We sell to pilots who race small camera drones on short outdoor courses, and we want our own ready-built craft for them.
It is a micro FPV racing quadcopter: four propellers, flown through video goggles.

1. Volume is 3,000 a year. The buyer adds the battery pack, radio and receiver.
2. It belongs to the 105 mm class, measured between diagonally opposite motor axes, on 2.5-inch propellers. With the propellers turning it must stay within 155 x 150 mm, and within 55 mm of height without the pack.
3. It weighs at most 85 g without the pack. Packs have two or three lithium cells, up to 650 mAh and 60 g, with an XT30 plug.
4. With the largest pack it races for 4 minutes. In bursts its thrust is then at least four times its full weight.
5. A 20 N knock on any one motor, up or down, leaves no lasting damage.
6. It sends a live picture on 5.8 GHz from a 14 x 14 mm nano camera, at no more than 25 mW until the craft is armed. The pilot can set the camera anywhere from 20 to 50 degrees upward without opening the craft.
7. Common spares must fit: motors with four M2 holes on a 9 mm circle, boards with M2 holes at 20 x 20 mm, and propellers for a 1.5 mm shaft with two M2 screws 5 mm apart. A propeller change must disturb nothing else.
8. Settings are changed over micro USB with the craft closed.
9. There is a connection and room inside for a receiver of 10 x 10 x 3 mm.
10. A coloured light at the tail, which the pilot can change, tells craft apart from behind.

**Design reasoning**

## What a race asks of four small rotors

At the mass limits the craft weighs 85 + 60 = 145 g, or 1.42 N. Four times that is 5.7 N, so each rotor must give 1.42 N in a burst. Hovering takes a quarter of it. The other governing load is the 20 N knock, which bends an arm like a cantilever.

The pack plug sets a ceiling: an XT30 carries 15 A steadily and 30 A at peak. The firmware therefore holds the four throttles together to 30 A.

## Room between the propeller discs

The motors stand at x ±38.2 and y ±36 mm, which gives the 105 mm diagonal. The blades reach 31.4 mm from their axes, so neighbouring discs pass 9 mm apart across the craft and 13.5 mm apart along it.

The electronics have to live between those discs. At propeller height a body 28 mm wide has only about 31 mm of length there. Two boards laid end to end would need over 50 mm and would sit in the airflow. I stack three boards instead. The speed controller is lowest, near the motor and battery wires, the flight controller is in the middle, and the video transmitter is on top, nearest the antenna. The pack straps underneath, on 2 mm rubber pads that keep it off screw heads 1.3 mm high.

## One plate, and what a knock does to it

Separate arms could be replaced singly, but each needs an overlap and screws in the most heavily bent place. One flat plate has no joints. It is 2 mm thick with arms 5.2 mm wide, which also carry three 1.2 mm motor wires side by side.

The narrow part of an arm begins about 31 mm from the motor axis. The section modulus is 5.2 x 2² / 6 = 3.47 mm³, so the knock gives 20 x 31 / 3.47 = about 180 MPa. Aluminium 7075-T6 yields near 500 MPa.

Carbon laminate is the real rival, at little over half the density. I take the aluminium because the mass limit has room for it and its strength is the same along every arm and round every hole. The price is a few grams, and an arm that stays bent after a crash well beyond the knock. The plate is milled from sheet, holes and outline together, and anodised.

## Thrust from an 11 x 6 mm stator

The propeller is screwed straight to an outrunner motor with no reducer. The winding gives 6,000 rpm per volt, hence 60 / (2π x 6,000) = 1.59 mN m per ampere: 11 mN m at the rated 7 A and 16 mN m at the 10 A peak. On three cells sagging to 11.1 V, a loaded rotor should reach about 41,000 rpm and 2 N.

The 1.42 N needed then takes 1.42 / 2 x 16 = 11.4 mN m, just over the rating and only in bursts. A stator 4 mm high would be rated at about 7.4 mN m and would have to run at one and a half times its rating.

The shaft turns in two 1.5 x 4 x 2 mm ball bearings with centres 7.6 mm apart. Thrust lifts the rotor, so a clip and shim under the lower bearing hold it down. A collar on the shaft stops it from sinking. The air gap is 0.15 mm, so both bearing seats are bored in one chucking. The base and bell cap are turned aluminium, the rotor ring is turned steel, and stators, magnets and bearings are bought.

Rotors on one diagonal turn anticlockwise and the others clockwise, so their torques cancel. The propellers are moulded in polycarbonate. At full speed a blade of about 0.29 g pulls with about 90 N, or 9 MPa over its root. Its 1.2 mm thickness fills reliably in the mould but costs some efficiency.

## A cover that also holds the camera

Two upright side plates could hold the camera, but they would leave the boards bare and give antenna and lights no home. One moulded polycarbonate canopy does all of this, and 3,000 a year justifies a mould with slides. It is half an ellipsoid, 43.4 x 36 x 44 mm, with a 1.2 mm wall. The blade tips pass it by about 2.3 mm, so it can't grow much wider.

A hollow in each flank brings the wall in to the camera's nylon cradle. Two screws there clamp the tilt by friction and are reached from outside. Fins in the crown stop the travel at 15 and 55 degrees. The antenna leans back from a socket behind the camera. A board for eight coloured lights sits behind a tail window.

## Current, signals and slack leads

The battery wires are 18 AWG and are tied to a tab of the plate, so a pull on the plug does not reach the solder. Each motor has three 26 AWG wires, taped to the arm and soldered into half holes in the speed controller's edge, where an iron can reach them later. A 220 µF capacitor stands on the speed controller, right above the battery pads on its underside. There is no switch or fuse; the plug is the isolator.

The flight controller sits on silicone grommets to shield its motion sensor. A tab on it is to carry the USB socket toward a slot in the left flank. The canopy's leads are at least 70 mm long and lie in coils, so the canopy can rest beside the stack while they are plugged in.

## Building it and opening it again

Motors are built first and screwed to the plate from below. The speed controller goes down with its battery lead already soldered, and the motor wires are soldered from above. Standoffs clamp it, then the other two boards and the nuts follow. The canopy, already holding camera, antenna and lights, is plugged in, lowered on two pegs and fixed with four screws from below. Propellers go on last. To open the craft, take off the pack and those four screws.

## Against the ten needs

1. Volume: met for the parts. Moulding, turning and milling all suit 3,000 a year. The hours to build 12,000 motors are to be worked out.
2. Size: met, at 105 mm between axes and 139 x 135 x 48 mm overall, against 155 x 150 x 55 mm.
3. Mass: estimated at 69 g against 85 g; to be weighed. The pack plug is met, an XT30, on rails laid out for two or three cells.
4. Flight time: to be tested. The largest pack holds 0.65 x 11.1 = 7.2 Wh. Using 80 per cent of it at an estimated 75 W gives 4.6 minutes. Burst thrust: to be tested. At 30 A, thrust in proportion to current is 6 N, or 4.7 times the estimated 129 g.
5. Knock: met for the arm, at 180 of 500 MPa, or 270 with half as much again for its root corner. The small bearings' static rating is to be checked against 20 N, then they and the clip are to be tested.
6. Picture: the 14 x 14 mm camera and a 5.8 GHz transmitter are fitted; the link is to be tested. Tilt: met, 15 to 55 degrees against 20 to 50. The hold of the screws, and the picture's corners at both ends of travel, are to be tested, as is the firmware's 25 mW limit.
7. Spares: met for the holes, M2 on a 9 mm circle, at 20 x 20 mm, and 5 mm apart about a 1.5 mm shaft. A propeller comes off with its own two screws. Plain boards don't all fit yet: ours are cut out round the capacitor and two upright plugs, which must move to suit boards on sale.
8. USB: not shown yet. The slot is there, with the rear left propeller turned so that no blade lies in the plug's way, but the socket isn't in the model. Its board ends about 2 mm inside the skin, so the socket must be added with enough overhang for a plug to seat. If a pack is connected too, a start would throw that propeller against the plug and the hand holding it, so the firmware keeps all motors still while USB has power and, once the plug is out, until the pilot arms the craft afresh.
9. Receiver: a free three-way socket is there. The front screw bosses leave a little over 10 mm between them, so the fit is to be tested.
10. Tail light: the window and a data wire for the colour are there, but the eight lights aren't drawn yet and must be added to their board.

Three weak spots remain. An arm with its motor rings at roughly 250 to 270 Hz, and hovering at about 16,400 rpm is 273 turns a second. Balanced bells and the grommets must cope with that, and flight tests must show it, or the arm's width or thickness must change. The speed controller needs the air of flight and can't bear long full throttle on the bench. Left running there unguarded it could burn a hand or start a fire, so a temperature sensor sits in the middle of the board. From 90 °C the speed controller's own firmware lowers the power of all four motors alike, though never below what a landing needs. That is little more than hovering, which takes a quarter of the burst current and so makes about a sixteenth of the heat in the board's resistance. Bench runs must show that the limit acts in time. In the plate, only 0.35 mm of metal separates the rear peg hole from a notch for the battery tie; that hole locates the canopy and carries no load while the four screws clamp it. If a crash makes the canopy slip, the peg bears on the hole before the screws bear on theirs, so crash tests must show that this metal holds; if not, the peg must move.

design.py (build123d, millimetres) builds the pieces and their assembly, and ends with product, the parts list, where each made piece names the folder of its shop programs. Its other words: bodies: what moves as one, the first standing still; joins: how the copies of a body hold; joints: a tree, each at 0 in the pose drawn; holds_by: the pair that keeps a setting, or hand, or load; flexible: thin and springy; stops: copies that meet at the end of a range; cables: drawn only; order: each copy with the way it comes from, and how far; show: about six seconds of the product at work; in_place: wound, tied or threaded where it sits; yearly: how many are made in a year; spec: the ratings, loads, sizes and flows of such a product; drives: what moves each axis; tools: tool points with their payload; balances: it walks, flies, swims or balances. Part 1 of 2:

FILE: design.py
"""The nose points to -x, the left flank to -y."""

import functools
import math

from build123d import *


UP = (Align.CENTER, Align.CENTER, Align.MIN)
DOWN = (Align.CENTER, Align.CENTER, Align.MAX)

# Screws
M2, M2_PITCH, M2_CLEAR = 2.0, 0.4, 2.2
HEAD_D, HEAD_H, KEY_AF = 3.5, 1.3, 1.3  # ISO 7380 button head
PROP_SCREW_L = 7
MOTOR_SCREW_L, STACK_SCREW_L, CANOPY_SCREW_L = 4, 20, 7
PIVOT_SCREW_L, PIVOT_HEAD_D, PIVOT_HEAD_H = 5, 3.0, 0.9
FORMING_PITCH, PILOT_D, BOSS_PILOT = 0.6, 1.65, 1.75  # thread-forming screws; their pilots in nylon and in polycarbonate
NUT_AF, NUT_H, INSERT_D, INSERT_H = 4.0, 1.6, 3.8, 0.6  # ISO 10511 nut with a nylon insert

# Plate
WHEELBASE, ARM_ANGLE = 105, 43.3  # the X is a little longer than wide
ARM_L, ARM_W, ARM_FLARE, ARM_ROOT_R = WHEELBASE / 2, 5.2, 11, 1.5
PLATE_T = 2.0
GRIP, GRIP_R, GRIP_X = (8, 14, 2), 2, 10  # the pads keep the pack off the screw heads
PLATE_Z = GRIP[2]
DECK = PLATE_Z + PLATE_T
PAD_R, PAD_TIP, PAD_WAIST, PAD_CORNER_R = 7.2, 3.2, 5.0, 0.6
FOOT_PCD, FOOT_RELIEF = 9, 4.2  # motor foot: 4 x M2 on a 9 mm circle
STACK_PITCH = 20  # stack pattern 20 x 20, M2
PLATE_RIM = 0.2
STRAP_W, STRAP_T, STRAP_Y, STRAP_SLOT = 10, 0.8, 8.5, (13, 2.4)
CENTRE_HOLE_D = 8
TAB_X, TAB_W, TAB_WAIST, TAB_NOTCH = 23.6, 8.8, 5, 2.4  # the battery lead is tied to this tab
TIE_X, TIE_W, TIE_T, TIE_HEAD = 21.1, 1.8, 0.8, (3, 3.2, 2.4)  # miniature cable tie
CHAFE_L, CHAFE_T = 3, 0.7
TAPE_FROM, TAPE_L, TAPE_T = 27.5, 14, 0.3
SHRINK_L, SHRINK_T = 5.8, 0.25
WIRE_D, LEAD_D, SIGNAL_D, COAX_D = 1.2, 2.3, 0.6, 1.13
TAIL_D, TAIL_X, TAIL_PITCH = 0.5, 4.3, 0.9  # where the winding's three ends come down, from the motor's axis
JOINT_FROM, JOINT_X, JOINT_L, JOINT_D, JOINT_PITCH = 6.2, 8.5, 4.6, 1.5, 1.55  # each end is soldered to its wire in a sleeve of its own
JOINT_Z = SHRINK_T + JOINT_PITCH / 2

# Motor 1106; heights count from the pad
BELL_D, RING_Z, RING_H = 14, 3.2, 7
RING_T = 0.7  # it carries half a pole's flux under the steel's knee
SEAT_Z = 12.9
STATOR_D, STATOR_H, STATOR_Z, TEETH = 11, 6, 3.6, 9  # size 1106
STATOR_TOP = STATOR_Z + STATOR_H
YOKE_D, TOOTH_W, SHOE_T, SLOT_GAP = 6.2, 1.1, 0.45, 0.9
COIL_IN, COIL_OUT, COIL_END = 3.25, 4.85, 0.8
AIR_GAP, MAGNETS, MAGNET_ARC, BOND = 0.15, 12, 23, 0.02
LUG_D, LUG_H, BASE_WAIST_D = 3.6, 2.3, 7.8
BASE_D = FOOT_PCD + LUG_D
TUBE_D, TUBE_BORE, SEAT_LEAD = 5, 3.4, 0.12
SHAFT_D, SHAFT_COLLAR_D, SHAFT_OUT, SHAFT_TAIL = 1.5, 2.0, 3.5, 1.35
PRESS = 0.02
BEARING_D, BEARING_H, INNER_RING_D = 4, 2, 2.3  # ball bearing 681XZZ, 1.5 x 4 x 2
SEAT_D = BEARING_D - 0.01  # N7
RELIEF_D, RELIEF_W = 4.15, 0.5  # undercut at each shoulder, for the bearing's sharp corner
SHIM_D, SHIM_T = 2.6, 0.3
GROOVE_D, CLIP_D, CLIP_T = 1.2, 3.0, 0.3  # DIN 6799 size 1.2
GROOVE_W = 0.5  # the narrowest grooving tool, where the standard has 0.34
END_PLAY = 0.1  # set by the choice of shim
CLIP_Z = -SHIM_T - CLIP_T - END_PLAY
CAP_RIM_Z, CAP_RIM_H, CAP_UNDER = RING_Z + RING_H, 0.6, 10.9
RING_BORE, RING_LEAD = BELL_D - 2 * RING_T, 0.15
SPIGOT_H, SPIGOT_BORE = 1.4, 11.4
POCKET_ARC = MAGNET_ARC + 0.4  # the spigot's end is a comb that spaces the magnets
SPOKES, SPOKE_W, SPOKE_END, SPOKE_BEVEL = 5, 1.6, 6.0, 0.5
LAND_D, LAND_H = 7.6, 0.6  # the hub sits on this land, so its rim and the gate's vestige there stand clear of the spokes
SPOKE_TOP = SEAT_Z - LAND_H
WINDOW_IN, WINDOW_OUT, WINDOW_R, WINDOW_FLOOR = 4.0, 6.2, 0.85, CAP_RIM_Z + 0.3
PROP_PCD = 5  # propeller seat: 1.5 shaft, M2 on a 5 mm circle

# On three cells it takes about 10 A at 41,000 rpm and gives about 2 N
HUB_D, HUB_H, BLADES = 8.8, 5, 3
HUB_GRIP, HUB_LEAD = 0.011, 0.3  # a light push fit on the shaft centres it
HUB_POCKET_D, HUB_POCKET_H = 1.8, 3.7
EDGE_LAND = 0.4  # the blade is as thin as the shop moulds polycarbonate, and rounds off to this edge
BLADE = [  # radius; leading edge y, z; trailing edge y, z; thickness; camber
    (2.0, 2.2, 3.9, -2.1, 0.7, 1.5, 0.2),
    (4.0, 3.3, 4.3, -3.1, 0.7, 1.5, 0.3),
    (6.5, 4.3, 4.8, -3.9, 0.7, 1.3, 0.45),
    (9.5, 4.8, 5.2, -4.4, 0.8, 1.2, 0.5),
    (13.5, 4.8, 5.2, -4.3, 1.1, 1.2, 0.5),
    (19.0, 4.5, 5.0, -3.9, 1.4, 1.2, 0.45),
    (24.0, 3.7, 4.6, -3.4, 1.7, 1.2, 0.35),
    (27.4, 3.0, 4.0, -2.9, 1.7, 1.2, 0.3),
    (29.0, 2.2, 3.5, -3.0, 1.4, 1.2, 0.25),
    (30.1, 0.9, 2.8, -3.2, 1.1, 1.2, 0.15),
    (30.8, -1.1, 1.9, -3.5, 0.8, 1.1, 0.1),
    (31.2, -2.8, 1.0, -3.8, 0.6, 0.7, 0.0),
]
ROTORS = [  # name; side in x, y; hand (1 anticlockwise); where the first blade and the first spoke stand
    ("rear right", 1, 1, 1, -172, 8),
    ("front right", -1, 1, -1, 136, 136),
    ("rear left", 1, -1, -1, 20, 20),
    ("front left", -1, -1, 1, -64, -64),
]

# Canopy, in the craft's own coordinates
DOME_X, DOME_Y, DOME_Z, DOME_CENTRE = 21.7, 18, 45.7, DECK - 1.7  # half axes; the centre lies under the rim, for draft
WALL, DRAFT = 1.2, 0.7
TAPER = math.tan(math.radians(DRAFT))
COLLAR_X, COLLAR_Z, COLLAR_TILT = -12.9, DECK + 34.3, 32
COLLAR = [(0, 10.5, 10.5, 7.4), (1, 11.2, 10.9, 7.55), (2, 12, 11.6, 7.85), (3, 12.8, 12.6, 8.3), (4, 13.5, 13.8, 8.8), (5, 14, 15, 9.3)]  # depth; up; down; half width
EYE = (9.4, 6.6)  # half axes of the lens opening
PIVOT_X, PIVOT_Z = -4.8, DECK + 29.5
HOLLOW_LEAN = 46
HOLLOW = [(9.4, 7.6, 3.7), (9.8, 8.5, 4.5), (10.8, 9.1, 5.3), (12.5, 9.5, 6.1), (14.5, 9.7, 6.8), (16.6, 9.9, 7.4)]  # y; half axes
HOLLOW_STEP = [(11.1, 8.0, 5.2), (11.4, 8.9, 6.1), (12.2, 9.1, 6.3), (13.6, 9.3, 6.4)]  # a crescent step in its lower wall
HOLLOW_BLEND, COLLAR_BLEND = 1.2, 1.5
FLOOR_Y = HOLLOW[0][0]
CHEEK_Y = FLOOR_Y - WALL
STOP_W, STOP_GAP, STOP_BITE, STOP_TOOTH = 1, 1.8, 0.7, 1.3  # two fins in the crown end the tilt
USB_X, USB_Z, USB_SLOT = 2.6, DECK + 12.5, (11, 6, 1.6)  # the micro USB socket stands in it, so a plug's grip of 10.6 x 8.5 stays outside
USB_WAY = (8.2, 15.9)  # a shallow groove up to the slot lets the canopy down past the socket: width; its floor's y
BOOT_X, BOOT_Z, BOOT_D = -4.8, DECK + 9.3, 3
WIRE_NOTCH = (4.6, 2.4)
LEAD_NOTCH = (9.4, 6.4)
BOSS_X, BOSS_Y, BOSS_W, BOSS_HOLE = 16.4, 7.6, 4, 11
PEG_X, PEG_Y, PEG_D, PEG_H, PEG_HOLE = 18.8, 6.4, 1.4, 1.5, 1.5  # two pegs locate it on the plate
LIGHT_Z, LIGHT_WINDOW = DECK + 17.8, (11, 5.6, 1.5)
KEEPER_Z, KEEPER_Y, KEEPER_T, KEEPER_PLAY = DECK + 18.3, 6.5, 1.2, 0.1  # a groove on each rear boss takes an end of the light board
ANTENNA_X, ANTENNA_Z, ANTENNA_LEAN = 15.6, DECK + 29.8, 45
ANTENNA_D, ANTENNA_TIP_D, ANTENNA_KNEE, ANTENNA_L = 4.0, 2.6, 6.6, 18
ANTENNA_IN, ANTENNA_HOLE = 3.5, 3.9  # a socket grips the heat-shrink, and its floor takes a push
ANTENNA_NECK_D, ANTENNA_NECK_HOLE = 3.1, 3.2
ANTENNA_COLLAR_D, ANTENNA_COLLAR_L = 4.4, 2  # behind the floor, it takes a pull
DRILL_POINT = 118
ANTENNA_FOOT = ANTENNA_IN + WALL + ANTENNA_COLLAR_L

# Camera; its own z runs along the lens, from the pivot
TILT, TILT_DOWN, TILT_UP = 30, 15, 25
CAMERA_W, CAMERA_L = 14, 5.6  # nano camera, 14 x 14
LENS_D, LENS_FRONT, LENS_HEAD_L, GLASS_D = 11, 9.2, 3.4, 8.4
LENS_BEVEL = 0.4
LENS_THREAD, LENS_PITCH, LENS_IN = 8, 0.5, 3  # M8 x 0.5 board lens
LOCK_D, LOCK_H = 10, 1.4
CRADLE_D, CRADLE_L, CRADLE_BORE, CRADLE_BOSS_D = 11, 4.8, 8.2, 4.2
LIP_W, LIP_T, LIP_H = 6, 1.1, 1.6
LIP_REACH = CAMERA_W / 2 + 0.15
CAMERA_FACE = -CRADLE_L / 2
CAMERA_BACK = CAMERA_FACE - CAMERA_L
CAMERA_SOCKET = (3, 2)  # up from the axis; out from the back

# Stack: length, width, thickness, corner radius
ESC, FC, VTX, LIGHT = (27.2, 28, 1.6, 5), (25, 26, 1.0, 3), (24.6, 24.6, 0.8, 2.4), (10, 15, 1.0, 1.5)
TONGUE_X, TONGUE_W = 19.2, 10.2
USB_TAB = (9.6, 2.1, 1)  # width; how far it carries the socket into the canopy's slot; corner radius
VTX_BAY = (8, 13, 1)  # where it begins; width; corner radius. The two upright sockets stand in it
SPACER_D, SPACER_L, STANDOFF_L = 4, 3, 5
NUT_TURN = 28  # each nut is left with a flat toward the canopy's wall
GROMMET_D, GROMMET_HOLE, GROMMET_LIP, GROMMET_SQUEEZE = 4.4, 3, 0.7, 0.15
ESC_Z = DECK + SPACER_L
FC_Z = ESC_Z + ESC[2] + STANDOFF_L + GROMMET_LIP - GROMMET_SQUEEZE
VTX_Z = FC_Z + FC[2] + GROMMET_LIP - GROMMET_SQUEEZE + SPACER_L
PHASE_PADS = [(2.0, ESC[1] / 2), (5.9, ESC[1] / 2), (ESC[0] / 2, 6.5)]  # plated half holes in the speed controller's edge, in each quarter
HALF_HOLE_D = 1.2
BATTERY_PAD = (14.6, 2.4)  # where each wire ends, under the tongue
LIGHT_PADS = [(-3.4, 3.5), (-3.4, 4.7), (-3.4, 5.9)]  # on the back of the light board
SH_DEPTH, SH_H, SH_MOUTH, SH_PITCH, SH_HEAD = 4.25, 2.9, 3, 1.0, 2  # JST SH
SOCKETS = {  # side entry: ways; the mouth's x, y; the board's top; the way it faces
    "esc": (6, -13.0, 0, ESC_Z + ESC[2], 180),
    "fc esc": (6, -12.0, 0, FC_Z + FC[2], 180),
    "fc video": (4, -3.95, 10.8, FC_Z + FC[2], 90),
    "fc receiver": (3, 3.45, 10.8, FC_Z + FC[2], 90),
    "vtx": (4, -3.95, 10, VTX_Z + VTX[2], 90),
}
UPRIGHT = {"fc camera": (10, -3.45), "fc light": (10, 3.45)}  # three ways, top entry: the mouth's x, y
SLACK_X, SLACK_Y, SLACK_R, SLACK_Z = 8.8, 6.4, 2.5, DECK + 20.4  # the leads of camera and lights lie in coils behind the camera
CAPACITOR_X, CAPACITOR_D, CAPACITOR_H, CAPACITOR_FOOT = 15.9, 6.3, 7.7, (6.6, 1.8)  # on the tongue
CAPACITOR_ROOM = 3.9  # the flight controller floats this far from the can's axis
THERMISTOR = (1.6, 0.8, 0.8)  # in the middle of the speed controller, between the four motors' channels
UFL_X, UFL_Y, UFL_D, UFL_H, UFL_TURN = 2, -4.5, 2.0, 1.25, 225  # U.FL coaxial socket

# Battery plug XT30: two 2 mm pins, 5 mm apart
PLUG, PLUG_PITCH, PLUG_PIN = (10, 10.2, 5.2), 5, 2
PLUG_X, PLUG_Y, PLUG_ROLL, PLUG_DIP, PLUG_YAW = 50.2, 1, -13, 18, -5
PLUG_SHROUD, CUP_L, BOOT_L, BOOT_BEND = 1.5, 2.5, 8, 0.8


def polar(r, angle):
    return r * math.cos(math.radians(angle)), r * math.sin(math.radians(angle))


def corners(x, y):
    return [(sx * x, sy * y) for _, sx, sy, *_ in ROTORS]


MOTOR_X, MOTOR_Y = polar(ARM_L, ARM_ANGLE)
ARMS = [math.degrees(math.atan2(y, x)) for x, y in corners(MOTOR_X, MOTOR_Y)]
POSTS = corners(STACK_PITCH / 2, STACK_PITCH / 2)
BOSSES = corners(BOSS_X, BOSS_Y)
PEGS = [(side * PEG_X, side * PEG_Y) for side in (1, -1)]
FOOT_HOLES = [polar(FOOT_PCD / 2, 45 + 90 * k) for k in range(4)]
PROP_HOLES = [polar(PROP_PCD / 2, 90 * k) for k in range(4)]
COLLAR_PLANE = Plane(Pos(COLLAR_X, 0, COLLAR_Z) * Rot(0, COLLAR_TILT - 90, 0))
ANTENNA_PLANE = Plane(Pos(ANTENNA_X, 0, ANTENNA_Z) * Rot(0, ANTENNA_LEAN, 0))


def turned(points):
    """A solid of revolution about z, from its (radius, height) outline."""
    with BuildPart(mode=Mode.PRIVATE) as part:
        with BuildSketch(Plane.XZ):
            Polygon(*points, align=None)
        revolve(axis=Axis.Z)
    return part.part


# ---------------------------------------------------------------- plate


def arm_outline():
    """One arm along +x, with its four-lobed motor pad."""
    def lobe(angle, side):
        return Vector(ARM_L, 0) + Vector(PAD_R, side * PAD_TIP / 2).rotate(Axis.Z, angle)

    with BuildSketch(mode=Mode.PRIVATE) as arm:
        with BuildLine():
            for side in (1, -1):
                flank = Line((0, side * ARM_W / 2), (ARM_L - ARM_FLARE, side * ARM_W / 2))
                TangentArc(flank @ 1, lobe(side * 135, side), tangent=(1, 0))
            Line((0, ARM_W / 2), (0, -ARM_W / 2))
            for angle in (-135, -45, 45, 135):
                Line(lobe(angle, -1), lobe(angle, 1))
            for angle in (-90, 0, 90):
                ThreePointArc(lobe(angle - 45, 1), Vector(ARM_L, 0) + Vector(*polar(PAD_WAIST, angle)), lobe(angle + 45, -1))
        make_face()
        necks = arm.vertices().filter_by(lambda v: v.X > ARM_L - PAD_R - 1).group_by(Axis.X)[0]
        fillet(arm.vertices().filter_by(lambda v: v.X > necks[0].X + 1), PAD_CORNER_R)
        fillet(arm.vertices().filter_by(lambda v: abs(v.X - necks[0].X) < 0.01), 2 * ARM_ROOT_R)
    return arm.sketch


def plate_outline():
    """The oval under the canopy, four arcs between the arms, and the tab at its tail."""
    a, b = DOME_X + PLATE_RIM, DOME_Y + PLATE_RIM
    x, y = polar(1 / math.hypot(*(v / h for v, h in zip(polar(1, ARM_ANGLE), (a, b)))), ARM_ANGLE)
    arm = arm_outline()
    with BuildSketch(mode=Mode.PRIVATE) as outline:
        with BuildLine():
            for s in (1, -1):
                ThreePointArc((s * x, -y), (s * a, 0), (s * x, y))
                ThreePointArc((-x, s * y), (0, s * b), (x, s * y))
        make_face()
        for angle in ARMS:
            add(arm.rotate(Axis.Z, angle))
        fillet(outline.vertices().filter_by(lambda v: abs(v.X) < a - 1 and abs(v.Y) < b), ARM_ROOT_R)
        Rectangle(TAB_X, TAB_W, align=(Align.MIN, Align.CENTER))
        with GridLocations(0, TAB_WAIST + TAB_W, 1, 2), Locations((TIE_X, 0)):
            SlotOverall(TAB_W, TAB_NOTCH, rotation=90, mode=Mode.SUBTRACT)
        fillet(outline.vertices().filter_by(lambda v: v.X > TIE_X - TAB_NOTCH and TAB_W / 2 - 0.01 < abs(v.Y) < TAB_W), PAD_CORNER_R)
    return outline.sketch


def motor_screw_places():
    return [(Rot(0, 0, angle) * Pos(ARM_L + x, y)).position for angle in ARMS for x, y in FOOT_HOLES]


def make_plate():
    outline = plate_outline()
    with BuildPart() as plate:
        with BuildSketch():
            add(outline)
            with Locations(*motor_screw_places(), *POSTS, *BOSSES):
                Circle(M2_CLEAR / 2, mode=Mode.SUBTRACT)
            with Locations(*PEGS):
                Circle(PEG_HOLE / 2, mode=Mode.SUBTRACT)
            with Locations(*corners(MOTOR_X, MOTOR_Y)):
                Circle(FOOT_RELIEF / 2, mode=Mode.SUBTRACT)
            with Locations((0, STRAP_Y), (0, -STRAP_Y)):
                SlotOverall(*STRAP_SLOT, mode=Mode.SUBTRACT)
            Circle(CENTRE_HOLE_D / 2, mode=Mode.SUBTRACT)
        extrude(amount=PLATE_T)
    return plate.part


def make_grip_pad():
    with BuildPart() as pad:
        with BuildSketch():
            RectangleRounded(GRIP[0], GRIP[1], GRIP_R)
        extrude(amount=GRIP[2])
    return pad.part


def make_strap():
    """Hook-and-loop strap, closed on the plate while no pack is fitted."""
    # Its buckle and the spare length that goes round the pack are left off
    inner = 2 * STRAP_Y - STRAP_SLOT[1]
    with BuildPart() as strap:
        with BuildSketch(Plane.YZ):
            RectangleRounded(inner + 2 * STRAP_T, PLATE_T + 2 * STRAP_T, STRAP_T)
            Rectangle(inner, PLATE_T, mode=Mode.SUBTRACT)
        extrude(amount=STRAP_W / 2, both=True)
    return strap.part


def make_arm_tape():
    """Cloth tape wound round an arm and its three wires, which spread and rise toward their joints."""
    w = ARM_W / 2
    with BuildPart() as tape:
        for more, mode in ((TAPE_T, Mode.ADD), (0, Mode.SUBTRACT)):
            for x, half, top in ((0, 1.45 * WIRE_D, PLATE_T + WIRE_D + 0.2), (TAPE_L, JOINT_PITCH + WIRE_D / 2, PLATE_T + JOINT_Z + JOINT_D / 2)):
                with BuildSketch(Plane.YZ.offset(x)):
                    Polygon((-w, 0), (w, 0), (w, PLATE_T), (half, top), (-half, top), (-w, PLATE_T), align=None)
                    if more:
                        offset(amount=more)
            loft(ruled=True, mode=mode)
    return tape.part


def make_joint_sleeve():
    """Heat-shrink over one solder joint, shrunk down on the winding's end; its z runs toward the wire."""
    neck, cone, wall, bore = 0.8, 0.7, 0.2, WIRE_D / 2 + 0.02
    with BuildPart() as sleeve:
        with BuildSketch(Plane.XZ):
            Polygon((TAIL_D / 2, 0), (TAIL_D / 2 + wall, 0), (TAIL_D / 2 + wall, neck), (JOINT_D / 2, neck + cone), (JOINT_D / 2, JOINT_L),
                    (bore, JOINT_L), (bore, neck + cone), (TAIL_D / 2, neck), align=None)
        revolve(axis=Axis.Z)
    return sleeve.part


def make_lead_sleeve():
    """Heat-shrink that binds the three sleeved joints, from the tape to the motor's foot."""
    w, h = 3 * JOINT_PITCH - 0.05, JOINT_D
    with BuildPart() as sleeve:
        with BuildSketch(Plane.YZ):
            with Locations((0, JOINT_Z)):
                SlotOverall(w + 2 * SHRINK_T, 2 * JOINT_Z)
                SlotOverall(w, h, mode=Mode.SUBTRACT)
        extrude(amount=SHRINK_L)
    return sleeve.part


CHAFE_W, CHAFE_H = 2 * LEAD_D + 0.1 + 2 * CHAFE_T, LEAD_D + 2 * CHAFE_T


def make_chafe_sleeve():
    """Silicone sleeve that keeps the two battery wires off the plate's edges."""
    with BuildPart() as sleeve:
        with BuildSketch(Plane.YZ):
            with Locations((0, CHAFE_H / 2)):
                SlotOverall(CHAFE_W, CHAFE_H)
                SlotOverall(CHAFE_W - 2 * CHAFE_T, LEAD_D, mode=Mode.SUBTRACT)
        extrude(amount=CHAFE_L / 2, both=True)
    return sleeve.part


def make_cable_tie():
    """Drawn tight round the sleeve and the plate's tab, with its tail cut off."""
    top = CHAFE_H - 0.15
    with BuildPart() as tie:
        with BuildSketch(Plane.YZ, mode=Mode.PRIVATE) as bundle:
            with Locations((0, -PLATE_T)):
                Rectangle(CHAFE_W + 0.2, PLATE_T + top, align=(Align.CENTER, Align.MIN))
            fillet(bundle.vertices().group_by(Axis.Y)[-1], CHAFE_H / 2)
        with BuildSketch(Plane.YZ):
            offset(bundle.sketch_local, amount=TIE_T)
            add(bundle.sketch_local, mode=Mode.SUBTRACT)
        extrude(amount=TIE_W / 2, both=True)
        with Locations((0, 0, top)):
            Box(*TIE_HEAD, align=UP)
    return tie.part


# ---------------------------------------------------------------- motor


def base_outline():
    """Four lugs on a round waist."""
    with BuildSketch(mode=Mode.PRIVATE) as star:
        Circle(BASE_WAIST_D / 2)
        for angle in (45, -45):
            SlotOverall(BASE_D, LUG_D, rotation=angle)
        fillet(star.vertices().filter_by(lambda v: math.hypot(v.X, v.Y) < BASE_WAIST_D / 2 + 0.1 and min(abs(v.X), abs(v.Y)) > 0.1), LUG_D / 2)
    return star.sketch


def make_motor_base():
    seat, bore, lead = SEAT_D / 2, TUBE_BORE / 2, SEAT_LEAD
    lower = [(seat + lead, 0), (seat, lead), (seat, BEARING_H - RELIEF_W), (RELIEF_D / 2, BEARING_H - RELIEF_W), (RELIEF_D / 2, BEARING_H), (bore, BEARING_H)]
    bores = turned([(0, 0), *lower, *((r, STATOR_TOP - z) for r, z in reversed(lower)), (0, STATOR_TOP)])
    star = base_outline()
    with BuildPart() as base:
        extrude(star, amount=LUG_H)
        Cylinder(YOKE_D / 2, STATOR_Z, align=UP)
        Cylinder(TUBE_D / 2, STATOR_TOP, align=UP)
        chamfer(base.edges().group_by(Axis.Z)[-1], lead)
        add(bores, mode=Mode.SUBTRACT)
        with Locations(*FOOT_HOLES):
            Cylinder(M2 / 2, LUG_H, align=UP, mode=Mode.SUBTRACT)
    return base.part


def make_stator():
    """Stack of 0.2 mm silicon steel sheets, epoxy coated."""
    r = STATOR_D / 2
    with BuildPart() as stator:
        with BuildSketch():
            Circle(r)
            Circle(r - SHOE_T, mode=Mode.SUBTRACT)
            with PolarLocations(r, TEETH, 180 / TEETH):
                Rectangle(2, SLOT_GAP, mode=Mode.SUBTRACT)
            with PolarLocations((YOKE_D / 2 + r - SHOE_T) / 2, TEETH):
                Rectangle(r - YOKE_D / 2, TOOTH_W)
            Circle(YOKE_D / 2)
            Circle(TUBE_D / 2 + BOND, mode=Mode.SUBTRACT)
        extrude(amount=STATOR_H)
    return stator.part


def make_winding():
    """Nine coils, the crossovers under them, and three ends that leave between the inner lugs and lie along the arm."""
    with BuildPart() as coil:
        for x, end in ((COIL_IN, COIL_END - 0.2), (COIL_OUT, COIL_END)):
            with BuildSketch(Plane.YZ.offset(x)):
                with Locations((0, STATOR_H / 2)):
                    RectangleRounded(2 * x * math.tan(math.pi / TEETH) - 0.2, STATOR_H + 2 * end, end + 0.2)
        loft()
        Box(STATOR_D, TOOTH_W, STATOR_H, align=UP, mode=Mode.SUBTRACT)
    with BuildPart() as winding:
        with PolarLocations(0, TEETH):
            add(coil.part)
        with BuildSketch(Plane.XY.offset(-COIL_END - 0.15)):
            Circle(COIL_OUT - 0.2)
            Circle(COIL_OUT - 1, mode=Mode.SUBTRACT)
        extrude(amount=0.5)
        for k in (-1, 0, 1):
            start, level = Vector(-TAIL_X, k * TAIL_PITCH, -COIL_END), Vector(-JOINT_FROM + 0.2, k * JOINT_PITCH, JOINT_Z - STATOR_Z)
            with BuildLine():
                Bezier(start, start - (0, 0, 1), level + (1, 0, 0), level)
                Line(level, (-JOINT_X, level.Y, level.Z))
            with BuildSketch(Plane(start)):
                Circle(TAIL_D / 2)
            sweep()
    return winding.part


def window_outline():
    """One of the cap's five air windows, between the first two spokes."""
    with BuildSketch(mode=Mode.PRIVATE) as window:
        Polygon((0, 0), polar(BELL_D, 0), polar(BELL_D, 360 / SPOKES), align=None)
        Circle(WINDOW_OUT, mode=Mode.INTERSECT)
        Circle(WINDOW_IN, mode=Mode.SUBTRACT)
        for angle in (0, 360 / SPOKES):
            Rectangle(2 * BELL_D, SPOKE_W, rotation=angle, mode=Mode.SUBTRACT)
        fillet(window.vertices(), WINDOW_R)
    return window.sketch


CAP_OUTSIDE = [(LAND_D / 2, SEAT_Z), (LAND_D / 2, SPOKE_TOP), (SPOKE_END - SPOKE_BEVEL, SPOKE_TOP), (SPOKE_END, SPOKE_TOP - SPOKE_BEVEL), (SPOKE_END, CAP_RIM_Z + CAP_RIM_H),
               (BELL_D / 2 - 0.2, CAP_RIM_Z + CAP_RIM_H), (BELL_D / 2, CAP_RIM_Z + CAP_RIM_H - 0.2), (BELL_D / 2, CAP_RIM_Z)]
SPIGOT_R = (RING_BORE + PRESS) / 2
CAP_INSIDE = [(SPIGOT_BORE / 2, CAP_RIM_Z - SPIGOT_H), (SPIGOT_BORE / 2, CAP_RIM_Z), (SPIGOT_BORE / 2 - (CAP_UNDER - CAP_RIM_Z), CAP_UNDER)]
CAP_BORE = SHAFT_COLLAR_D


def make_bell_cap():
    """The rotor ring is pressed on its spigot, and each magnet goes up to the floor of a pocket in it."""
    end = CAP_RIM_Z - SPIGOT_H
    blank = turned([(CAP_BORE / 2, SEAT_Z), *CAP_OUTSIDE, (SPIGOT_R, CAP_RIM_Z), (SPIGOT_R, end), *CAP_INSIDE, (CAP_BORE / 2, CAP_UNDER)])
    window = window_outline()
    with BuildPart() as cap:
        add(blank)
        with BuildSketch(Plane.XY.offset(WINDOW_FLOOR)):
            with PolarLocations(0, SPOKES):
                add(window)
            with Locations(*PROP_HOLES):
                Circle(M2 / 2)
        extrude(amount=SEAT_Z, mode=Mode.SUBTRACT)
        with BuildSketch(Plane.XY.offset(STATOR_TOP)):
            with PolarLocations(0, MAGNETS):
                Polygon((0, 0), polar(BELL_D, -POCKET_ARC / 2), polar(BELL_D, POCKET_ARC / 2), align=None)
            Circle(STATOR_D / 2, mode=Mode.SUBTRACT)
        extrude(amount=end - STATOR_TOP, mode=Mode.SUBTRACT)
    return cap.part


def make_flux_ring():
    with BuildPart() as ring:
        with BuildSketch():
            Circle(BELL_D / 2)
            Circle(RING_BORE / 2, mode=Mode.SUBTRACT)
        extrude(amount=RING_H)
        chamfer(ring.edges().group_by(Axis.Z)[-1].sort_by(SortBy.RADIUS)[0], RING_LEAD)
    return ring.part


def make_magnet():
    inner = STATOR_D / 2 + AIR_GAP
    with BuildPart() as magnet:
        with BuildSketch(Plane.XZ):
            with Locations((inner, 0)):
                Rectangle(RING_BORE / 2 - BOND - inner, STATOR_H, align=Align.MIN)
        revolve(axis=Axis.Z, revolution_arc=MAGNET_ARC)
    return magnet.part


SHAFT_ENDS = (-SHAFT_TAIL, SEAT_Z + SHAFT_OUT)
SHAFT_CHAMFER = 0.15
JOURNAL_D = SHAFT_D - 0.004  # g5: it slides through both bearings, and the bell lifts off when the clip is out


def make_shaft():
    """The collar is pressed into the cap and stands on the upper bearing's inner ring."""
    r, collar, c, (low, high) = JOURNAL_D / 2, (SHAFT_COLLAR_D + PRESS) / 2, SHAFT_CHAMFER, SHAFT_ENDS
    with BuildPart() as shaft:
        with BuildSketch(Plane.XZ):
            Polygon((0, low), (r - c, low), (r, low + c), (r, CLIP_Z), (GROOVE_D / 2, CLIP_Z), (GROOVE_D / 2, CLIP_Z + GROOVE_W), (r, CLIP_Z + GROOVE_W),
                    (r, STATOR_TOP), (collar, STATOR_TOP), (collar, SEAT_Z - c), (collar - c, SEAT_Z), (r, SEAT_Z), (r, high - c), (r - c, high), (0, high), align=None)
        revolve(axis=Axis.Z)
    return shaft.part


def make_bearing_inner():
    with BuildPart() as ring:
        Cylinder(INNER_RING_D / 2, BEARING_H, align=UP)
        Hole(SHAFT_D / 2)
    return ring.part


def make_bearing_outer():
    """Outer ring with its two sunken shields."""
    r, gap, shield, sunk = BEARING_D / 2, INNER_RING_D / 2 + 0.03, TUBE_BORE / 2, 0.12
    with BuildPart() as ring:
        with BuildSketch(Plane.XZ):
            Polygon((gap, sunk), (shield, sunk), (shield, 0), (r, 0), (r, BEARING_H), (shield, BEARING_H), (shield, BEARING_H - sunk), (gap, BEARING_H - sunk), align=None)
        revolve(axis=Axis.Z)
    return ring.part


def make_shim():
    with BuildPart() as shim:
        Cylinder(SHIM_D / 2, SHIM_T, align=UP)
        Hole(SHAFT_D / 2 + 0.02)
    return shim.part


def make_clip():
    with BuildPart() as clip:
        with BuildSketch():
            Circle(CLIP_D / 2)
            Circle(GROOVE_D / 2, mode=Mode.SUBTRACT)
            Polygon((0, -0.5), (0.4, -0.5), (CLIP_D / 2, -0.8), (CLIP_D / 2, 0.8), (0.4, 0.5), (0, 0.5), align=None, mode=Mode.SUBTRACT)
        extrude(amount=CLIP_T)
    return clip.part


# ---------------------------------------------------------------- propeller


def even(rows, count):
    """Rows at even steps, on curves that pass through the given ones and never overshoot them."""
    steps = [math.hypot(b[0] - a[0], 2 * (b[1] - a[1])) + 2 for a, b in zip(rows, rows[1:])]
    rates = [[(v - u) / h for u, v in zip(a, b)] for a, b, h in zip(rows, rows[1:], steps)]
    slopes = [rates[0], *([2 * p * q / (p + q) if p * q > 0 else 0 for p, q in zip(a, b)] for a, b in zip(rates, rates[1:])), rates[-1]]
    out = []
    for i in range(count):
        s, k = i * sum(steps) / (count - 1), 0
        while k < len(steps) - 1 and s > steps[k]:
            s, k = s - steps[k], k + 1
        t, h = s / steps[k], steps[k]
        out.append([(1 + 2 * t) * (1 - t) ** 2 * a + t * (1 - t) ** 2 * h * p + t * t * (3 - 2 * t) * b + t * t * (t - 1) * h * q for a, b, p, q in zip(rows[k], rows[k + 1], slopes[k], slopes[k + 1])])
    return out


BLADE_ROWS = even(BLADE, 22)
CHORD = [0, 0.04, 0.12, 0.28, 0.5, 0.72, 0.88, 0.96, 1]


def aerofoil(row, side, hand):
    """Points from leading to trailing edge: side 1 is the back of the blade, -1 its face."""
    x, y0, z0, y1, z1, thick, camber = row
    points = []
    for t in CHORD:
        half = EDGE_LAND / 2 + (thick - EDGE_LAND) / 2 * abs(math.sin(math.pi * t ** 0.8)) ** 0.25
        normal = Vector(0, hand * (z1 - z0 + 4 * camber * (1 - 2 * t)), y0 - y1).normalized()
        points.append(Vector(x, hand * (y0 + (y1 - y0) * t), z0 + (z1 - z0) * t + 4 * camber * t * (1 - t)) + normal * side * half)
    return points


def chord_curve(points):
    return Edge.make_spline(points, parameters=CHORD)


@functools.cache
def blade(hand):
    sections = []
    for row in BLADE_ROWS:
        back, face = aerofoil(row, 1, hand), aerofoil(row, -1, hand)
        sections.append(Wire([chord_curve(back), Edge.make_line(back[-1], face[-1]), chord_curve(face), Edge.make_line(face[0], back[0])]))
    return Solid.make_loft(sections)


def hub():
    with BuildPart(mode=Mode.PRIVATE) as part:
        Cone(HUB_D / 2, HUB_D / 2 - HUB_H * TAPER, HUB_H, align=UP)
        fillet(part.edges().group_by(Axis.Z)[-1], 0.25)
    return part.part


def hub_holes():
    """The shaft's bore, which has a lead-in and no draft, two screw holes, and two pockets that keep the walls even."""
    bore = (JOURNAL_D - HUB_GRIP) / 2
    with BuildPart(mode=Mode.PRIVATE) as holes:
        Cylinder(bore, HUB_H, align=UP)
        Cone(bore + HUB_LEAD, bore, HUB_LEAD, align=UP)
        for places, d, depth in ((PROP_HOLES[::2], M2_CLEAR, HUB_H), (PROP_HOLES[1::2], HUB_POCKET_D, HUB_POCKET_H)):
            with Locations(*places):
                Cone(d / 2 + depth * TAPER * 0.75, d / 2, depth, align=UP)
    return holes.part


def propeller(hand):
    centre, one, holes = hub(), blade(hand), hub_holes()
    with BuildPart() as prop:
        add(centre)
        with PolarLocations(0, BLADES):
            add(one)
        add(holes, mode=Mode.SUBTRACT)
    return prop.part


def make_propeller_ccw():
    return propeller(1)


def make_propeller_cw():
    return propeller(-1)


# ---------------------------------------------------------------- canopy


def egg(inset):
    """The dome's ellipsoid, from the rim up."""
    ball = Solid.make_sphere(1, angle1=math.degrees(math.asin((DECK - DOME_CENTRE) / (DOME_Z - inset))))
    return ball.transform_geometry(Matrix([[DOME_X - inset, 0, 0, 0], [0, DOME_Y - inset, 0, 0], [0, 0, DOME_Z - inset, DOME_CENTRE], [0, 0, 0, 1]]))


def flank(side, y, x=PIVOT_X, z=PIVOT_Z):
    """A plane on the left (-1) or right (1) flank that faces outward."""
    return Plane((x, side * y, z), x_dir=(1, 0, 0), z_dir=(0, side, 0))


def hollow_point(a, b, facing):
    """Where the hollow's leaning ellipse faces that way, as x and z from the pivot."""
    u, v = polar(1, facing - HOLLOW_LEAN)
    size = math.hypot(a * u, b * v)
    return Vector(a * a * u / size, b * b * v / size).rotate(Axis.Z, HOLLOW_LEAN)


def hollow(side, rows):
    """The eye-shaped dish round a pivot screw."""
    return Solid.make_loft([Wire([Edge.make_ellipse(a, b, flank(side, y).rotated((0, -HOLLOW_LEAN, 0)))]) for y, a, b in rows])


def cheek(side):
    """The wall behind a hollow. It runs on up into the dome, so that the core comes out."""
    rise, lean, sections = 25, TAPER, []
    for y, a, b in HOLLOW:
        y -= WALL * (HOLLOW[-1][0] - y) / (HOLLOW[-1][0] - FLOOR_Y)
        bowl = [hollow_point(a + WALL, b + WALL, 182 + k * 22) for k in range(9)]
        tops = [bowl[-1] + (2 * rise * lean, rise), bowl[0] + (-2 * rise * lean, rise)]
        points = [Vector(PIVOT_X + p.X, side * (y - p.Y * lean), PIVOT_Z + p.Y) for p in bowl + tops]
        ways = [Vector(1, side * lean * 28, -28), Vector(1, -side * lean * 28, 28)]
        sections.append(Wire([Edge.make_spline(points[:9], ways), *(Edge.make_line(p, q) for p, q in zip(points[8:], points[9:] + points[:1]))]))
    return Solid.make_loft(sections)


def cutter(plane, shape, start, end, taper=1.0):
    """A drafted core through the wall: shape lies on the plane, start is outside and end inside."""
    with BuildPart(mode=Mode.PRIVATE) as tool:
        for depth in (start, end):
            with BuildSketch(plane.offset(depth)):
                shape(depth * math.tan(math.radians(taper)))
        loft()
    return tool.part


def window(size):
    return lambda more: RectangleRounded(size[0] + 2 * more, size[1] + 2 * more, size[2] + more)


def round_hole(d):
    return lambda more: Circle(d / 2 + more)


def oval(a, b):
    return lambda more: Ellipse(a + more, b + more)


NOSE_PLANE = Plane((COLLAR_X, 0, COLLAR_Z + 0.2), x_dir=(0, 0, 1), z_dir=(-1, 0, 0))  # the opening's sill lies level, for its slide
TAIL_PLANE = Plane((DOME_X - 2 * WALL, 0, LIGHT_Z), x_dir=(0, 1, 0), z_dir=(1, 0, 0))


@functools.cache
def canopy_skin():
    """The outer body, with each opening sunk into it."""
    collar = Solid.make_loft([Wire([Edge.make_ellipse((up + down) / 2, half, Plane(COLLAR_PLANE.location * Pos((up - down) / 2, 0, -depth)))]) for depth, up, down, half in COLLAR])
    openings = [
        cutter(COLLAR_PLANE, oval(*EYE), 3, -4.3) & cutter(NOSE_PLANE, oval(EYE[0] * math.cos(math.radians(COLLAR_TILT)), EYE[1] - 0.03), 12, -12),
        cutter(flank(-1, DOME_Y - WALL, USB_X, USB_Z), window(USB_SLOT), 3, -4),
        cutter(flank(-1, DOME_Y - WALL, BOOT_X, BOOT_Z), round_hole(BOOT_D), 3, -4),
        cutter(TAIL_PLANE, window(LIGHT_WINDOW), 3, -4),
        *(cutter(flank(side, FLOOR_Y), round_hole(M2_CLEAR), 1, -2, taper=0) for side in (1, -1)),
    ]
    dome, (dishes, steps) = egg(0), ([hollow(side, rows) for side in (1, -1)] for rows in (HOLLOW, HOLLOW_STEP))
    with BuildPart(mode=Mode.PRIVATE) as skin:
        add(dome)
        for dish in dishes:
            add(dish, mode=Mode.SUBTRACT)
        fillet([edge for wire in skin.faces().sort_by(SortBy.AREA)[-1].inner_wires() for edge in wire.edges()], HOLLOW_BLEND)
        add(collar)
        fillet(skin.edges(Select.NEW), COLLAR_BLEND)
        for opening in (*steps, *openings):
            add(opening, mode=Mode.SUBTRACT)
        rim = skin.faces().filter_by(GeomType.PLANE).sort_by(Axis(COLLAR_PLANE.origin, COLLAR_PLANE.z_dir))[-1]
        fillet(rim.outer_wire().edges(), 0.35)
    return skin.part


def stop_fins():
    """Each ends in a tooth: the lens meets its front at full tilt, the cradle's lip its back at the least."""
    def corner(tilt, up, along):
        return (Pos(PIVOT_X, 0, PIVOT_Z) * Rot(0, tilt - 90, 0) * Pos(up, 0, along)).position

    front = corner(TILT + TILT_UP, math.sqrt(LENS_D ** 2 - STOP_GAP ** 2) / 2, LENS_FRONT - LENS_HEAD_L + LENS_BEVEL)
    back = corner(TILT - TILT_DOWN, LIP_REACH + LIP_T - STOP_BITE, CAMERA_FACE + LIP_T)
    with BuildPart(mode=Mode.PRIVATE) as fins:
        with BuildSketch(Plane.XZ.offset(-STOP_W / 2)):
            Polygon((front.X + 0.02, back.Z), (back.X - 0.02, back.Z), (back.X - 0.02, back.Z + STOP_TOOTH), (DOME_X, back.Z + STOP_TOOTH),
                    (DOME_X, DECK + DOME_Z), (front.X + 0.02, DECK + DOME_Z), align=None)
        extrude(amount=STOP_W)
        draft(fins.faces().filter_by(lambda face: abs(face.normal_at().Z) < 0.1), Plane.XY.offset(back.Z), -DRAFT)
    return [Pos(0, side * (STOP_GAP + STOP_W) / 2) * fins.part for side in (1, -1)]


def keepers():
    """On each rear boss, a lip that reaches round the light board's end and runs on up into the dome."""
    back, edge = BOSS_X - BOSS_W / 2 - (KEEPER_Z - DECK) * TAPER, LIGHT[1] / 2 + KEEPER_PLAY
    slot = LIGHT[2] + 2 * KEEPER_PLAY
    with BuildPart(mode=Mode.PRIVATE) as keeper:
        with BuildSketch(Plane.XY.offset(KEEPER_Z)):
            with Locations((back - slot - KEEPER_T, KEEPER_Y)):
                Rectangle(slot + KEEPER_T + WALL, edge + KEEPER_T - KEEPER_Y, align=Align.MIN)
        extrude(amount=DOME_Z / 2, taper=-DRAFT)
        with BuildSketch(Plane.XY.offset(KEEPER_Z)):
            with Locations((back, 0)):
                Rectangle(slot, edge + KEEPER_PLAY, align=(Align.MAX, Align.MIN))
        extrude(amount=LIGHT_Z + LIGHT[0] / 2 - KEEPER_Z, taper=DRAFT, mode=Mode.SUBTRACT)
    return [keeper.part, mirror(keeper.part, Plane.XZ)]


def antenna_boss():
    """The wall round the antenna's socket. It runs on up into the dome, so that the core comes out."""
    r, floor, rise = ANTENNA_HOLE / 2 + WALL, ANTENNA_PLANE.offset(-ANTENNA_IN - WALL), 15
    with BuildPart(mode=Mode.PRIVATE) as boss:
        with BuildSketch(floor):
            Circle(r)
        extrude(amount=2 * ANTENNA_IN)
        for z, more in ((0, 0), (rise, rise * TAPER)):
            with BuildSketch(Plane(floor.origin + (0, 0, z), x_dir=floor.x_dir, z_dir=floor.z_dir)):
                Circle(r + more)
        loft()
        for z, more in ((0, 0), (rise, rise * TAPER)):
            with BuildSketch(Plane(floor.origin + (0, 0, z), x_dir=floor.z_dir, z_dir=-floor.x_dir)):
                Rectangle(2 * ANTENNA_IN, 2 * (r + more), align=(Align.MIN, Align.CENTER))
        loft()
    return boss.part


@functools.cache
def canopy_room():
    """What the core forms: the inside between cheeks and bosses, the screw holes, and the notches for the wires."""
    inside, walls, reach = egg(WALL), [cheek(1), cheek(-1), *stop_fins(), *keepers(), antenna_boss()], 10
    sill = USB_Z - USB_SLOT[1] / 2 + 0.1
    with BuildPart(mode=Mode.PRIVATE) as room:
        add(inside)
        for tool in walls:
            add(tool, mode=Mode.SUBTRACT)
        with BuildSketch(Plane.XY.offset(DECK)):
            with Locations(*corners(BOSS_X + (reach - BOSS_W) / 2, BOSS_Y)):
                RectangleRounded(reach, BOSS_W, 0.6)
        extrude(amount=PIVOT_Z, taper=-DRAFT, mode=Mode.SUBTRACT)
        with BuildSketch(Plane.XY.offset(sill)):
            with Locations((USB_X, -USB_WAY[1])):
                RectangleRounded(USB_WAY[0], reach, 0.5, align=(Align.CENTER, Align.MIN))
        extrude(amount=DECK - sill, taper=-DRAFT)
        with Locations(*[(x, y, DECK) for x, y in BOSSES]):
            Cone(BOSS_PILOT / 2 + 0.03, BOSS_PILOT / 2 - 0.08, BOSS_HOLE, align=UP)
            Cone(M2_CLEAR / 2, BOSS_PILOT / 2, FORMING_PITCH, align=UP)
        for angle, (width, height) in [*((angle, WIRE_NOTCH) for angle in ARMS), (0, LEAD_NOTCH)]:
            with BuildSketch(Plane(Rot(0, 0, angle) * Plane.YZ.location).offset(DOME_Y - WALL)) as notch:
                with Locations((0, DECK)):
                    Trapezoid(width, height, 86, align=(Align.CENTER, Align.MIN))
                fillet(notch.vertices().group_by(Axis.Y)[-1], 0.8)
            extrude(amount=reach / 2 + 1)
    return room.part


def antenna_seat(*diameters):
    """The cone that the drill's point leaves in the socket, as (radius, height) at these diameters."""
    return [(d / 2, -ANTENNA_IN - (ANTENNA_HOLE - d) / 2 / math.tan(math.radians(DRILL_POINT / 2))) for d in diameters]


def pegs():
    with BuildPart(mode=Mode.PRIVATE) as pair:
        with Locations(*[(x, y, DECK) for x, y in PEGS]):
            Cone(PEG_D / 2 - PEG_H * TAPER, PEG_D / 2, PEG_H, align=DOWN)
        chamfer(pair.edges().group_by(Axis.Z)[0], 0.3)
    return pair.part


def make_canopy():
    skin, room, pair = canopy_skin(), canopy_room(), pegs()
    socket = turned([(0, ANTENNA_IN), (ANTENNA_HOLE / 2, ANTENNA_IN), *antenna_seat(ANTENNA_HOLE, ANTENNA_NECK_HOLE), (ANTENNA_NECK_HOLE / 2, -ANTENNA_FOOT), (0, -ANTENNA_FOOT)])
    with BuildPart() as canopy:
        add(skin)
        add(room, mode=Mode.SUBTRACT)
        with Locations(ANTENNA_PLANE):
            add(socket, mode=Mode.SUBTRACT)
        add(pair)
    return canopy.part


def make_antenna():
    """Sleeve dipole in heat-shrink. The outer layer ends in a shoulder, and the inner one runs on as a neck."""
    r, tip, neck = ANTENNA_D / 2, ANTENNA_TIP_D / 2, ANTENNA_NECK_D / 2
    with BuildPart() as antenna:
        with BuildSketch(Plane.XZ) as outline:
            Polygon((0, -ANTENNA_FOOT), (neck, -ANTENNA_FOOT), *antenna_seat(ANTENNA_NECK_D, ANTENNA_D), (r, ANTENNA_KNEE), (tip, ANTENNA_KNEE + 1.2), (tip, ANTENNA_L),
                    (tip - 0.5, ANTENNA_L), (tip - 0.5, ANTENNA_L - 1), (0, ANTENNA_L - 1), align=None)
            fillet(outline.vertices().filter_by(lambda v: 0 < v.Y < ANTENNA_L - 2), 1.2)
        revolve(axis=Axis.Z)
    return antenna.part


def make_antenna_collar():
    with BuildPart() as collar:
        Cylinder(ANTENNA_COLLAR_D / 2, ANTENNA_COLLAR_L, align=UP)
        Hole(ANTENNA_NECK_D / 2 + BOND)
    return collar.part


# ---------------------------------------------------------------- camera


def make_cradle():
    """A ring on the lens barrel with a boss to each cheek; two lips key it to the camera."""
    with BuildPart() as cradle:
        with BuildSketch(Plane.XY.offset(CAMERA_FACE)):
            RectangleRounded(2 * (LIP_REACH + LIP_T), LIP_W, 0.6)
        extrude(amount=LIP_T)
        with BuildSketch(Plane.XY.offset(CAMERA_FACE)):
            RectangleRounded(2 * (LIP_REACH + LIP_T), LIP_W, 0.6)
            Rectangle(2 * LIP_REACH, 2 * LIP_W, mode=Mode.SUBTRACT)
        extrude(amount=-LIP_H)
        with BuildSketch(Plane.XY.offset(CAMERA_FACE)):
            Circle(CRADLE_D / 2)
        extrude(amount=CRADLE_L, taper=DRAFT)
        with BuildSketch(Plane.XZ):
            Circle(CRADLE_BOSS_D / 2)
            with Locations((0, CAMERA_FACE)):
                Trapezoid(CRADLE_BOSS_D + 0.2, -CAMERA_FACE, 90 - math.degrees(math.atan2(0.1, -CAMERA_FACE)), align=(Align.CENTER, Align.MIN))
        extrude(amount=CHEEK_Y - 0.02, both=True)
        with Locations((0, 0, CAMERA_FACE)):
            Cone(CRADLE_BORE / 2 + CRADLE_L * TAPER, CRADLE_BORE / 2, CRADLE_L, align=UP, mode=Mode.SUBTRACT)
        Cylinder(PILOT_D / 2, 2 * CHEEK_Y, rotation=(90, 0, 0), mode=Mode.SUBTRACT)
    return cradle.part


def make_camera():
    """Lens holder on its sensor board, with the three-way socket behind."""
    with BuildPart() as camera:
        with BuildSketch(Plane.XY.offset(CAMERA_BACK)):
            RectangleRounded(CAMERA_W, CAMERA_W, 1.5)
        extrude(amount=CAMERA_L)
        with Locations((CAMERA_SOCKET[0], 0, CAMERA_BACK)):
            Box(3, 5.4, CAMERA_SOCKET[1], align=DOWN)
        with Locations((0, 0, CAMERA_FACE)):
            Cylinder(LENS_THREAD / 2, LENS_IN + 1, align=DOWN, mode=Mode.SUBTRACT)
            with GridLocations(CAMERA_W - 3.4, CAMERA_W - 3.4, 2, 2):
                Cylinder(0.8, 0.8, align=DOWN, mode=Mode.SUBTRACT)
    return camera.part


GLASS_Z, GLASS_EDGE = LENS_FRONT - 1.0, 0.5


def make_lens():
    r, back, neck = LENS_D / 2, LENS_FRONT - LENS_HEAD_L, LENS_THREAD / 2
    with BuildPart() as lens:
        with BuildSketch(Plane.XZ):
            Polygon((0, CAMERA_FACE - LENS_IN), (neck, CAMERA_FACE - LENS_IN), (neck, back), (r - LENS_BEVEL, back), (r, back + LENS_BEVEL), (r, LENS_FRONT - 0.3), (r - 0.3, LENS_FRONT),
                    (GLASS_D / 2 + 0.3, LENS_FRONT), (GLASS_D / 2, LENS_FRONT - 0.3), (GLASS_D / 2, GLASS_Z), (1.2, GLASS_Z), (0.7, GLASS_Z - 0.6), (0, GLASS_Z - 0.6), align=None)
        revolve(axis=Axis.Z)
    return lens.part


def make_lens_glass():
    r = GLASS_D / 2
    with BuildPart() as glass:
        with BuildSketch(Plane.XZ):
            with BuildLine():
                Polyline((0, LENS_FRONT), (0, GLASS_Z), (r, GLASS_Z), (r, GLASS_Z + GLASS_EDGE))
                TangentArc((0, LENS_FRONT), (r, GLASS_Z + GLASS_EDGE), tangent=(1, 0))
            make_face()
        revolve(axis=Axis.Z)
    return glass.part

def make_lock_ring():
    with BuildPart() as ring:
        with BuildSketch():
            Circle(LOCK_D / 2)
            with PolarLocations(LOCK_D / 2 + 0.15, 12):
                Circle(0.4, mode=Mode.SUBTRACT)
            Circle(LENS_THREAD / 2, mode=Mode.SUBTRACT)
        extrude(amount=LOCK_H)
    return ring.part


# ---------------------------------------------------------------- boards and wiring


def board(outline, thickness, hole=None):
    with BuildPart() as blank:
        with BuildSketch():
            add(outline)
            if hole:
                with Locations(*POSTS):
                    Circle(hole / 2, mode=Mode.SUBTRACT)
        extrude(amount=thickness)
    return blank.part


def board_outline(size):
    with BuildSketch(mode=Mode.PRIVATE) as outline:
        RectangleRounded(size[0], size[1], size[3])
    return outline.sketch


def speed_controller_blank():
    with BuildSketch(mode=Mode.PRIVATE) as outline:
        add(board_outline(ESC))
        with Locations((TONGUE_X / 2, 0)):
            RectangleRounded(TONGUE_X, TONGUE_W, 2)
        fillet(outline.vertices().filter_by(lambda v: abs(v.X - ESC[0] / 2) < 0.01 and abs(abs(v.Y) - TONGUE_W / 2) < 0.01), 0.6)
    return board(outline.sketch, ESC[2], M2_CLEAR)


def make_speed_controller():
    """Each motor wire rises in a half hole of the edge, and is soldered from above."""
    blank = speed_controller_blank()
    with BuildPart() as esc:
        add(blank)
        with Locations(*[place for pad in PHASE_PADS for place in corners(*pad)]):
            Hole(HALF_HOLE_D / 2)
    return esc.part


def make_flight_controller():
    width, reach, radius = USB_TAB
    with BuildSketch() as outline:
        add(board_outline(FC))
        with Locations((USB_X, 0)):
            RectangleRounded(width, FC[1] / 2 + reach, radius, align=(Align.CENTER, Align.MAX))
        with Locations((CAPACITOR_X, 0)):
            Circle(CAPACITOR_ROOM, mode=Mode.SUBTRACT)
    return board(outline.sketch, FC[2], GROMMET_HOLE)


def make_video_transmitter():
    start, width, radius = VTX_BAY
    with BuildSketch() as outline:
        add(board_outline(VTX))
        with Locations((start, 0)):
            RectangleRounded(VTX[0], width, radius, align=(Align.MIN, Align.CENTER), mode=Mode.SUBTRACT)
    return board(outline.sketch, VTX[2], M2_CLEAR)


def make_light_board():
    return board(board_outline(LIGHT), LIGHT[2])


def make_spacer():
    with BuildPart() as spacer:
        Cylinder(SPACER_D / 2, SPACER_L, align=UP)
        Hole(M2_CLEAR / 2)
    return spacer.part


def make_standoff():
    """Tapped through: it clamps plate, spacer and speed controller solid, under the grommet."""
    with BuildPart() as standoff:
        with BuildSketch():
            RegularPolygon(NUT_AF / 2, 6, major_radius=False)
            Circle(M2 / 2, mode=Mode.SUBTRACT)
        extrude(amount=STANDOFF_L)
    return standoff.part


def make_grommet():
    with BuildPart() as grommet:
        Cylinder(GROMMET_D / 2, FC[2] + 2 * GROMMET_LIP, align=UP)
        fillet(grommet.edges().filter_by(GeomType.CIRCLE), 0.2)
        with BuildSketch(Plane.XY.offset(GROMMET_LIP)):
            Circle(GROMMET_D)
            Circle(GROMMET_HOLE / 2, mode=Mode.SUBTRACT)
        extrude(amount=FC[2], mode=Mode.SUBTRACT)
        Hole(M2 / 2 + 0.02)
    return grommet.part


def plug_section(ways, grip=0):
    """The plug's tongue, with the two ribs that key it."""
    with BuildSketch(mode=Mode.PRIVATE) as section:
        with Locations((0, SH_H / 2)):
            Rectangle(ways * SH_PITCH + 0.4, 1.7 + grip)
        with Locations(*[(side * (ways * SH_PITCH / 2 + 0.3), SH_H / 2 - 0.45) for side in (1, -1)]):
            Rectangle(0.5, 0.8)
    return section.sketch


def make_socket(ways):
    """JST SH socket; the origin is the middle of its mouth on the board."""
    section = plug_section(ways)
    with BuildPart() as socket:
        Box(SH_DEPTH, (ways + 2) * SH_PITCH, SH_H, align=(Align.MAX, Align.CENTER, Align.MIN))
        with BuildSketch(Plane.YZ):
            add(section)
        extrude(amount=-SH_MOUTH, mode=Mode.SUBTRACT)
    return socket.part


def ways_across(ways):
    return [(k - (ways - 1) / 2) * SH_PITCH for k in range(ways)]


def make_plug(ways):
    section = plug_section(ways, PRESS)
    with BuildPart() as plug:
        with BuildSketch(Plane.YZ):
            add(section)
        extrude(amount=-SH_MOUTH)
        with Locations((0, 0, SH_H / 2)):
            Box(SH_HEAD, (ways + 1.6) * SH_PITCH, SH_H - 0.5, align=(Align.MIN, Align.CENTER, Align.CENTER))
        with BuildSketch(Plane.YZ.offset(SH_HEAD)):
            with Locations(*[(y, SH_H / 2) for y in ways_across(ways)]):
                Rectangle(0.7, 0.9)
        extrude(amount=-0.3, mode=Mode.SUBTRACT)
    return plug.part


def make_capacitor():
    """Electrolytic can on its square foot, whose cut corners mark plus."""
    side, high = CAPACITOR_FOOT
    with BuildPart() as capacitor:
        Box(side, side, high, align=UP)
        chamfer(capacitor.edges().filter_by(Axis.Z).group_by(Axis.Y)[-1], 1)
        Cylinder(CAPACITOR_D / 2, CAPACITOR_H, align=UP)
        fillet(capacitor.edges().group_by(Axis.Z)[-1], 0.4)
    return capacitor.part


def make_temperature_sensor():
    with BuildPart() as sensor:
        Box(*THERMISTOR, align=UP)
    return sensor.part


def make_coax_socket():
    with BuildPart() as socket:
        Box(2.6, 2.6, 0.35, align=UP)
        Cylinder(UFL_D / 2, UFL_H, align=UP)
    return socket.part


def make_coax_plug():
    with BuildPart() as plug:
        with Locations((0, 0, 0.35)):
            Cylinder(UFL_D / 2 + 0.3, 1.9, align=UP)
            Cylinder(UFL_D / 2, UFL_H - 0.35, align=UP, mode=Mode.SUBTRACT)
        with Locations((0.6, 0, UFL_H + 0.05)):
            Box(2.6, 1.5, 0.95, align=(Align.MIN, Align.CENTER, Align.MIN))
    return plug.part


def plug_outline(inset):
    """XT30: round on the minus side, square on the plus side."""
    with BuildSketch(mode=Mode.PRIVATE) as outline:
        Rectangle(PLUG[1] - 2 * inset, PLUG[2] - 2 * inset)
        fillet(outline.vertices().group_by(Axis.X)[0], 2 - inset)
        fillet(outline.vertices().group_by(Axis.X)[-1], 1 - inset)
    return outline.sketch


def make_battery_plug():
    collar, neck, mouth = 1.1, 1.5, 6
    shell, waist, inside = plug_outline(0), plug_outline(0.3), plug_outline(0.6)
    with BuildPart() as plug:
        for outline, start, length, mode in ((waist, 0, PLUG[0], Mode.ADD), (shell, 0, collar, Mode.ADD), (shell, collar + neck, PLUG[0] - collar - neck, Mode.ADD),
                                             (inside, 0, PLUG_SHROUD, Mode.SUBTRACT), (inside, PLUG[0] - mouth, mouth, Mode.SUBTRACT)):
            with BuildSketch(Plane.YZ.offset(start)):
                add(outline)
            extrude(amount=length, mode=mode)
        with BuildSketch(Plane.YZ):
            with GridLocations(PLUG_PITCH, 0, 2, 1):
                Circle(PLUG_PIN / 2)
        extrude(amount=PLUG[0], mode=Mode.SUBTRACT)
    return plug.part


def make_battery_pin():
    with BuildPart() as pin:
        with BuildSketch(Plane.YZ.offset(-CUP_L)):
            Circle(PLUG_PIN / 2)
        extrude(amount=PLUG[0] + CUP_L - 1)
        fillet(pin.edges().group_by(Axis.X)[-1], 0.6)
        with BuildSketch(Plane.YZ.offset(-CUP_L)):
            Circle(LEAD_D / 2 + 0.05)
        extrude(amount=CUP_L + PLUG_SHROUD)
    return pin.part


def make_pin_sleeve():
    """Heat-shrink over a solder cup; it bends toward the other wire."""
    with BuildPart() as sleeve:
        for r, mode in ((LEAD_D / 2 + 0.4, Mode.ADD), (LEAD_D / 2 + 0.05, Mode.SUBTRACT)):
            for x, y in ((PLUG_SHROUD, 0), (-CUP_L, 0), (-BOOT_L, -BOOT_BEND)):
                with BuildSketch(Plane.YZ.offset(x)):
                    with Locations((y, 0)):
                        Circle(r)
            loft(ruled=True, mode=mode)
    return sleeve.part


# ---------------------------------------------------------------- fasteners


def screw(length, head_d, head_h, cross=False):
    with BuildPart() as part:
        with BuildSketch(Plane.XZ):
            with BuildLine():
                Polyline((head_d / 4, head_h), (0, head_h), (0, -length), (M2 / 2 - 0.25, -length), (M2 / 2, 0.25 - length), (M2 / 2, 0), (head_d / 2, 0), (head_d / 2, 0.25))
                RadiusArc((head_d / 2, 0.25), (head_d / 4, head_h), -0.6 * head_d)
            make_face()
        revolve(axis=Axis.Z)
        with BuildSketch(Plane.XY.offset(head_h)):
            if cross:
                Rectangle(0.6 * head_d, 0.45)
                Rectangle(0.45, 0.6 * head_d)
            else:
                RegularPolygon(KEY_AF / 2, 6, major_radius=False)
        extrude(amount=-0.7 * head_h, mode=Mode.SUBTRACT)
    return part.part


def make_button_screw(length):
    return screw(length, HEAD_D, HEAD_H)


def make_canopy_screw():
    return screw(CANOPY_SCREW_L, HEAD_D, HEAD_H, cross=True)


def make_pivot_screw():
    return screw(PIVOT_SCREW_L, PIVOT_HEAD_D, PIVOT_HEAD_H, cross=True)
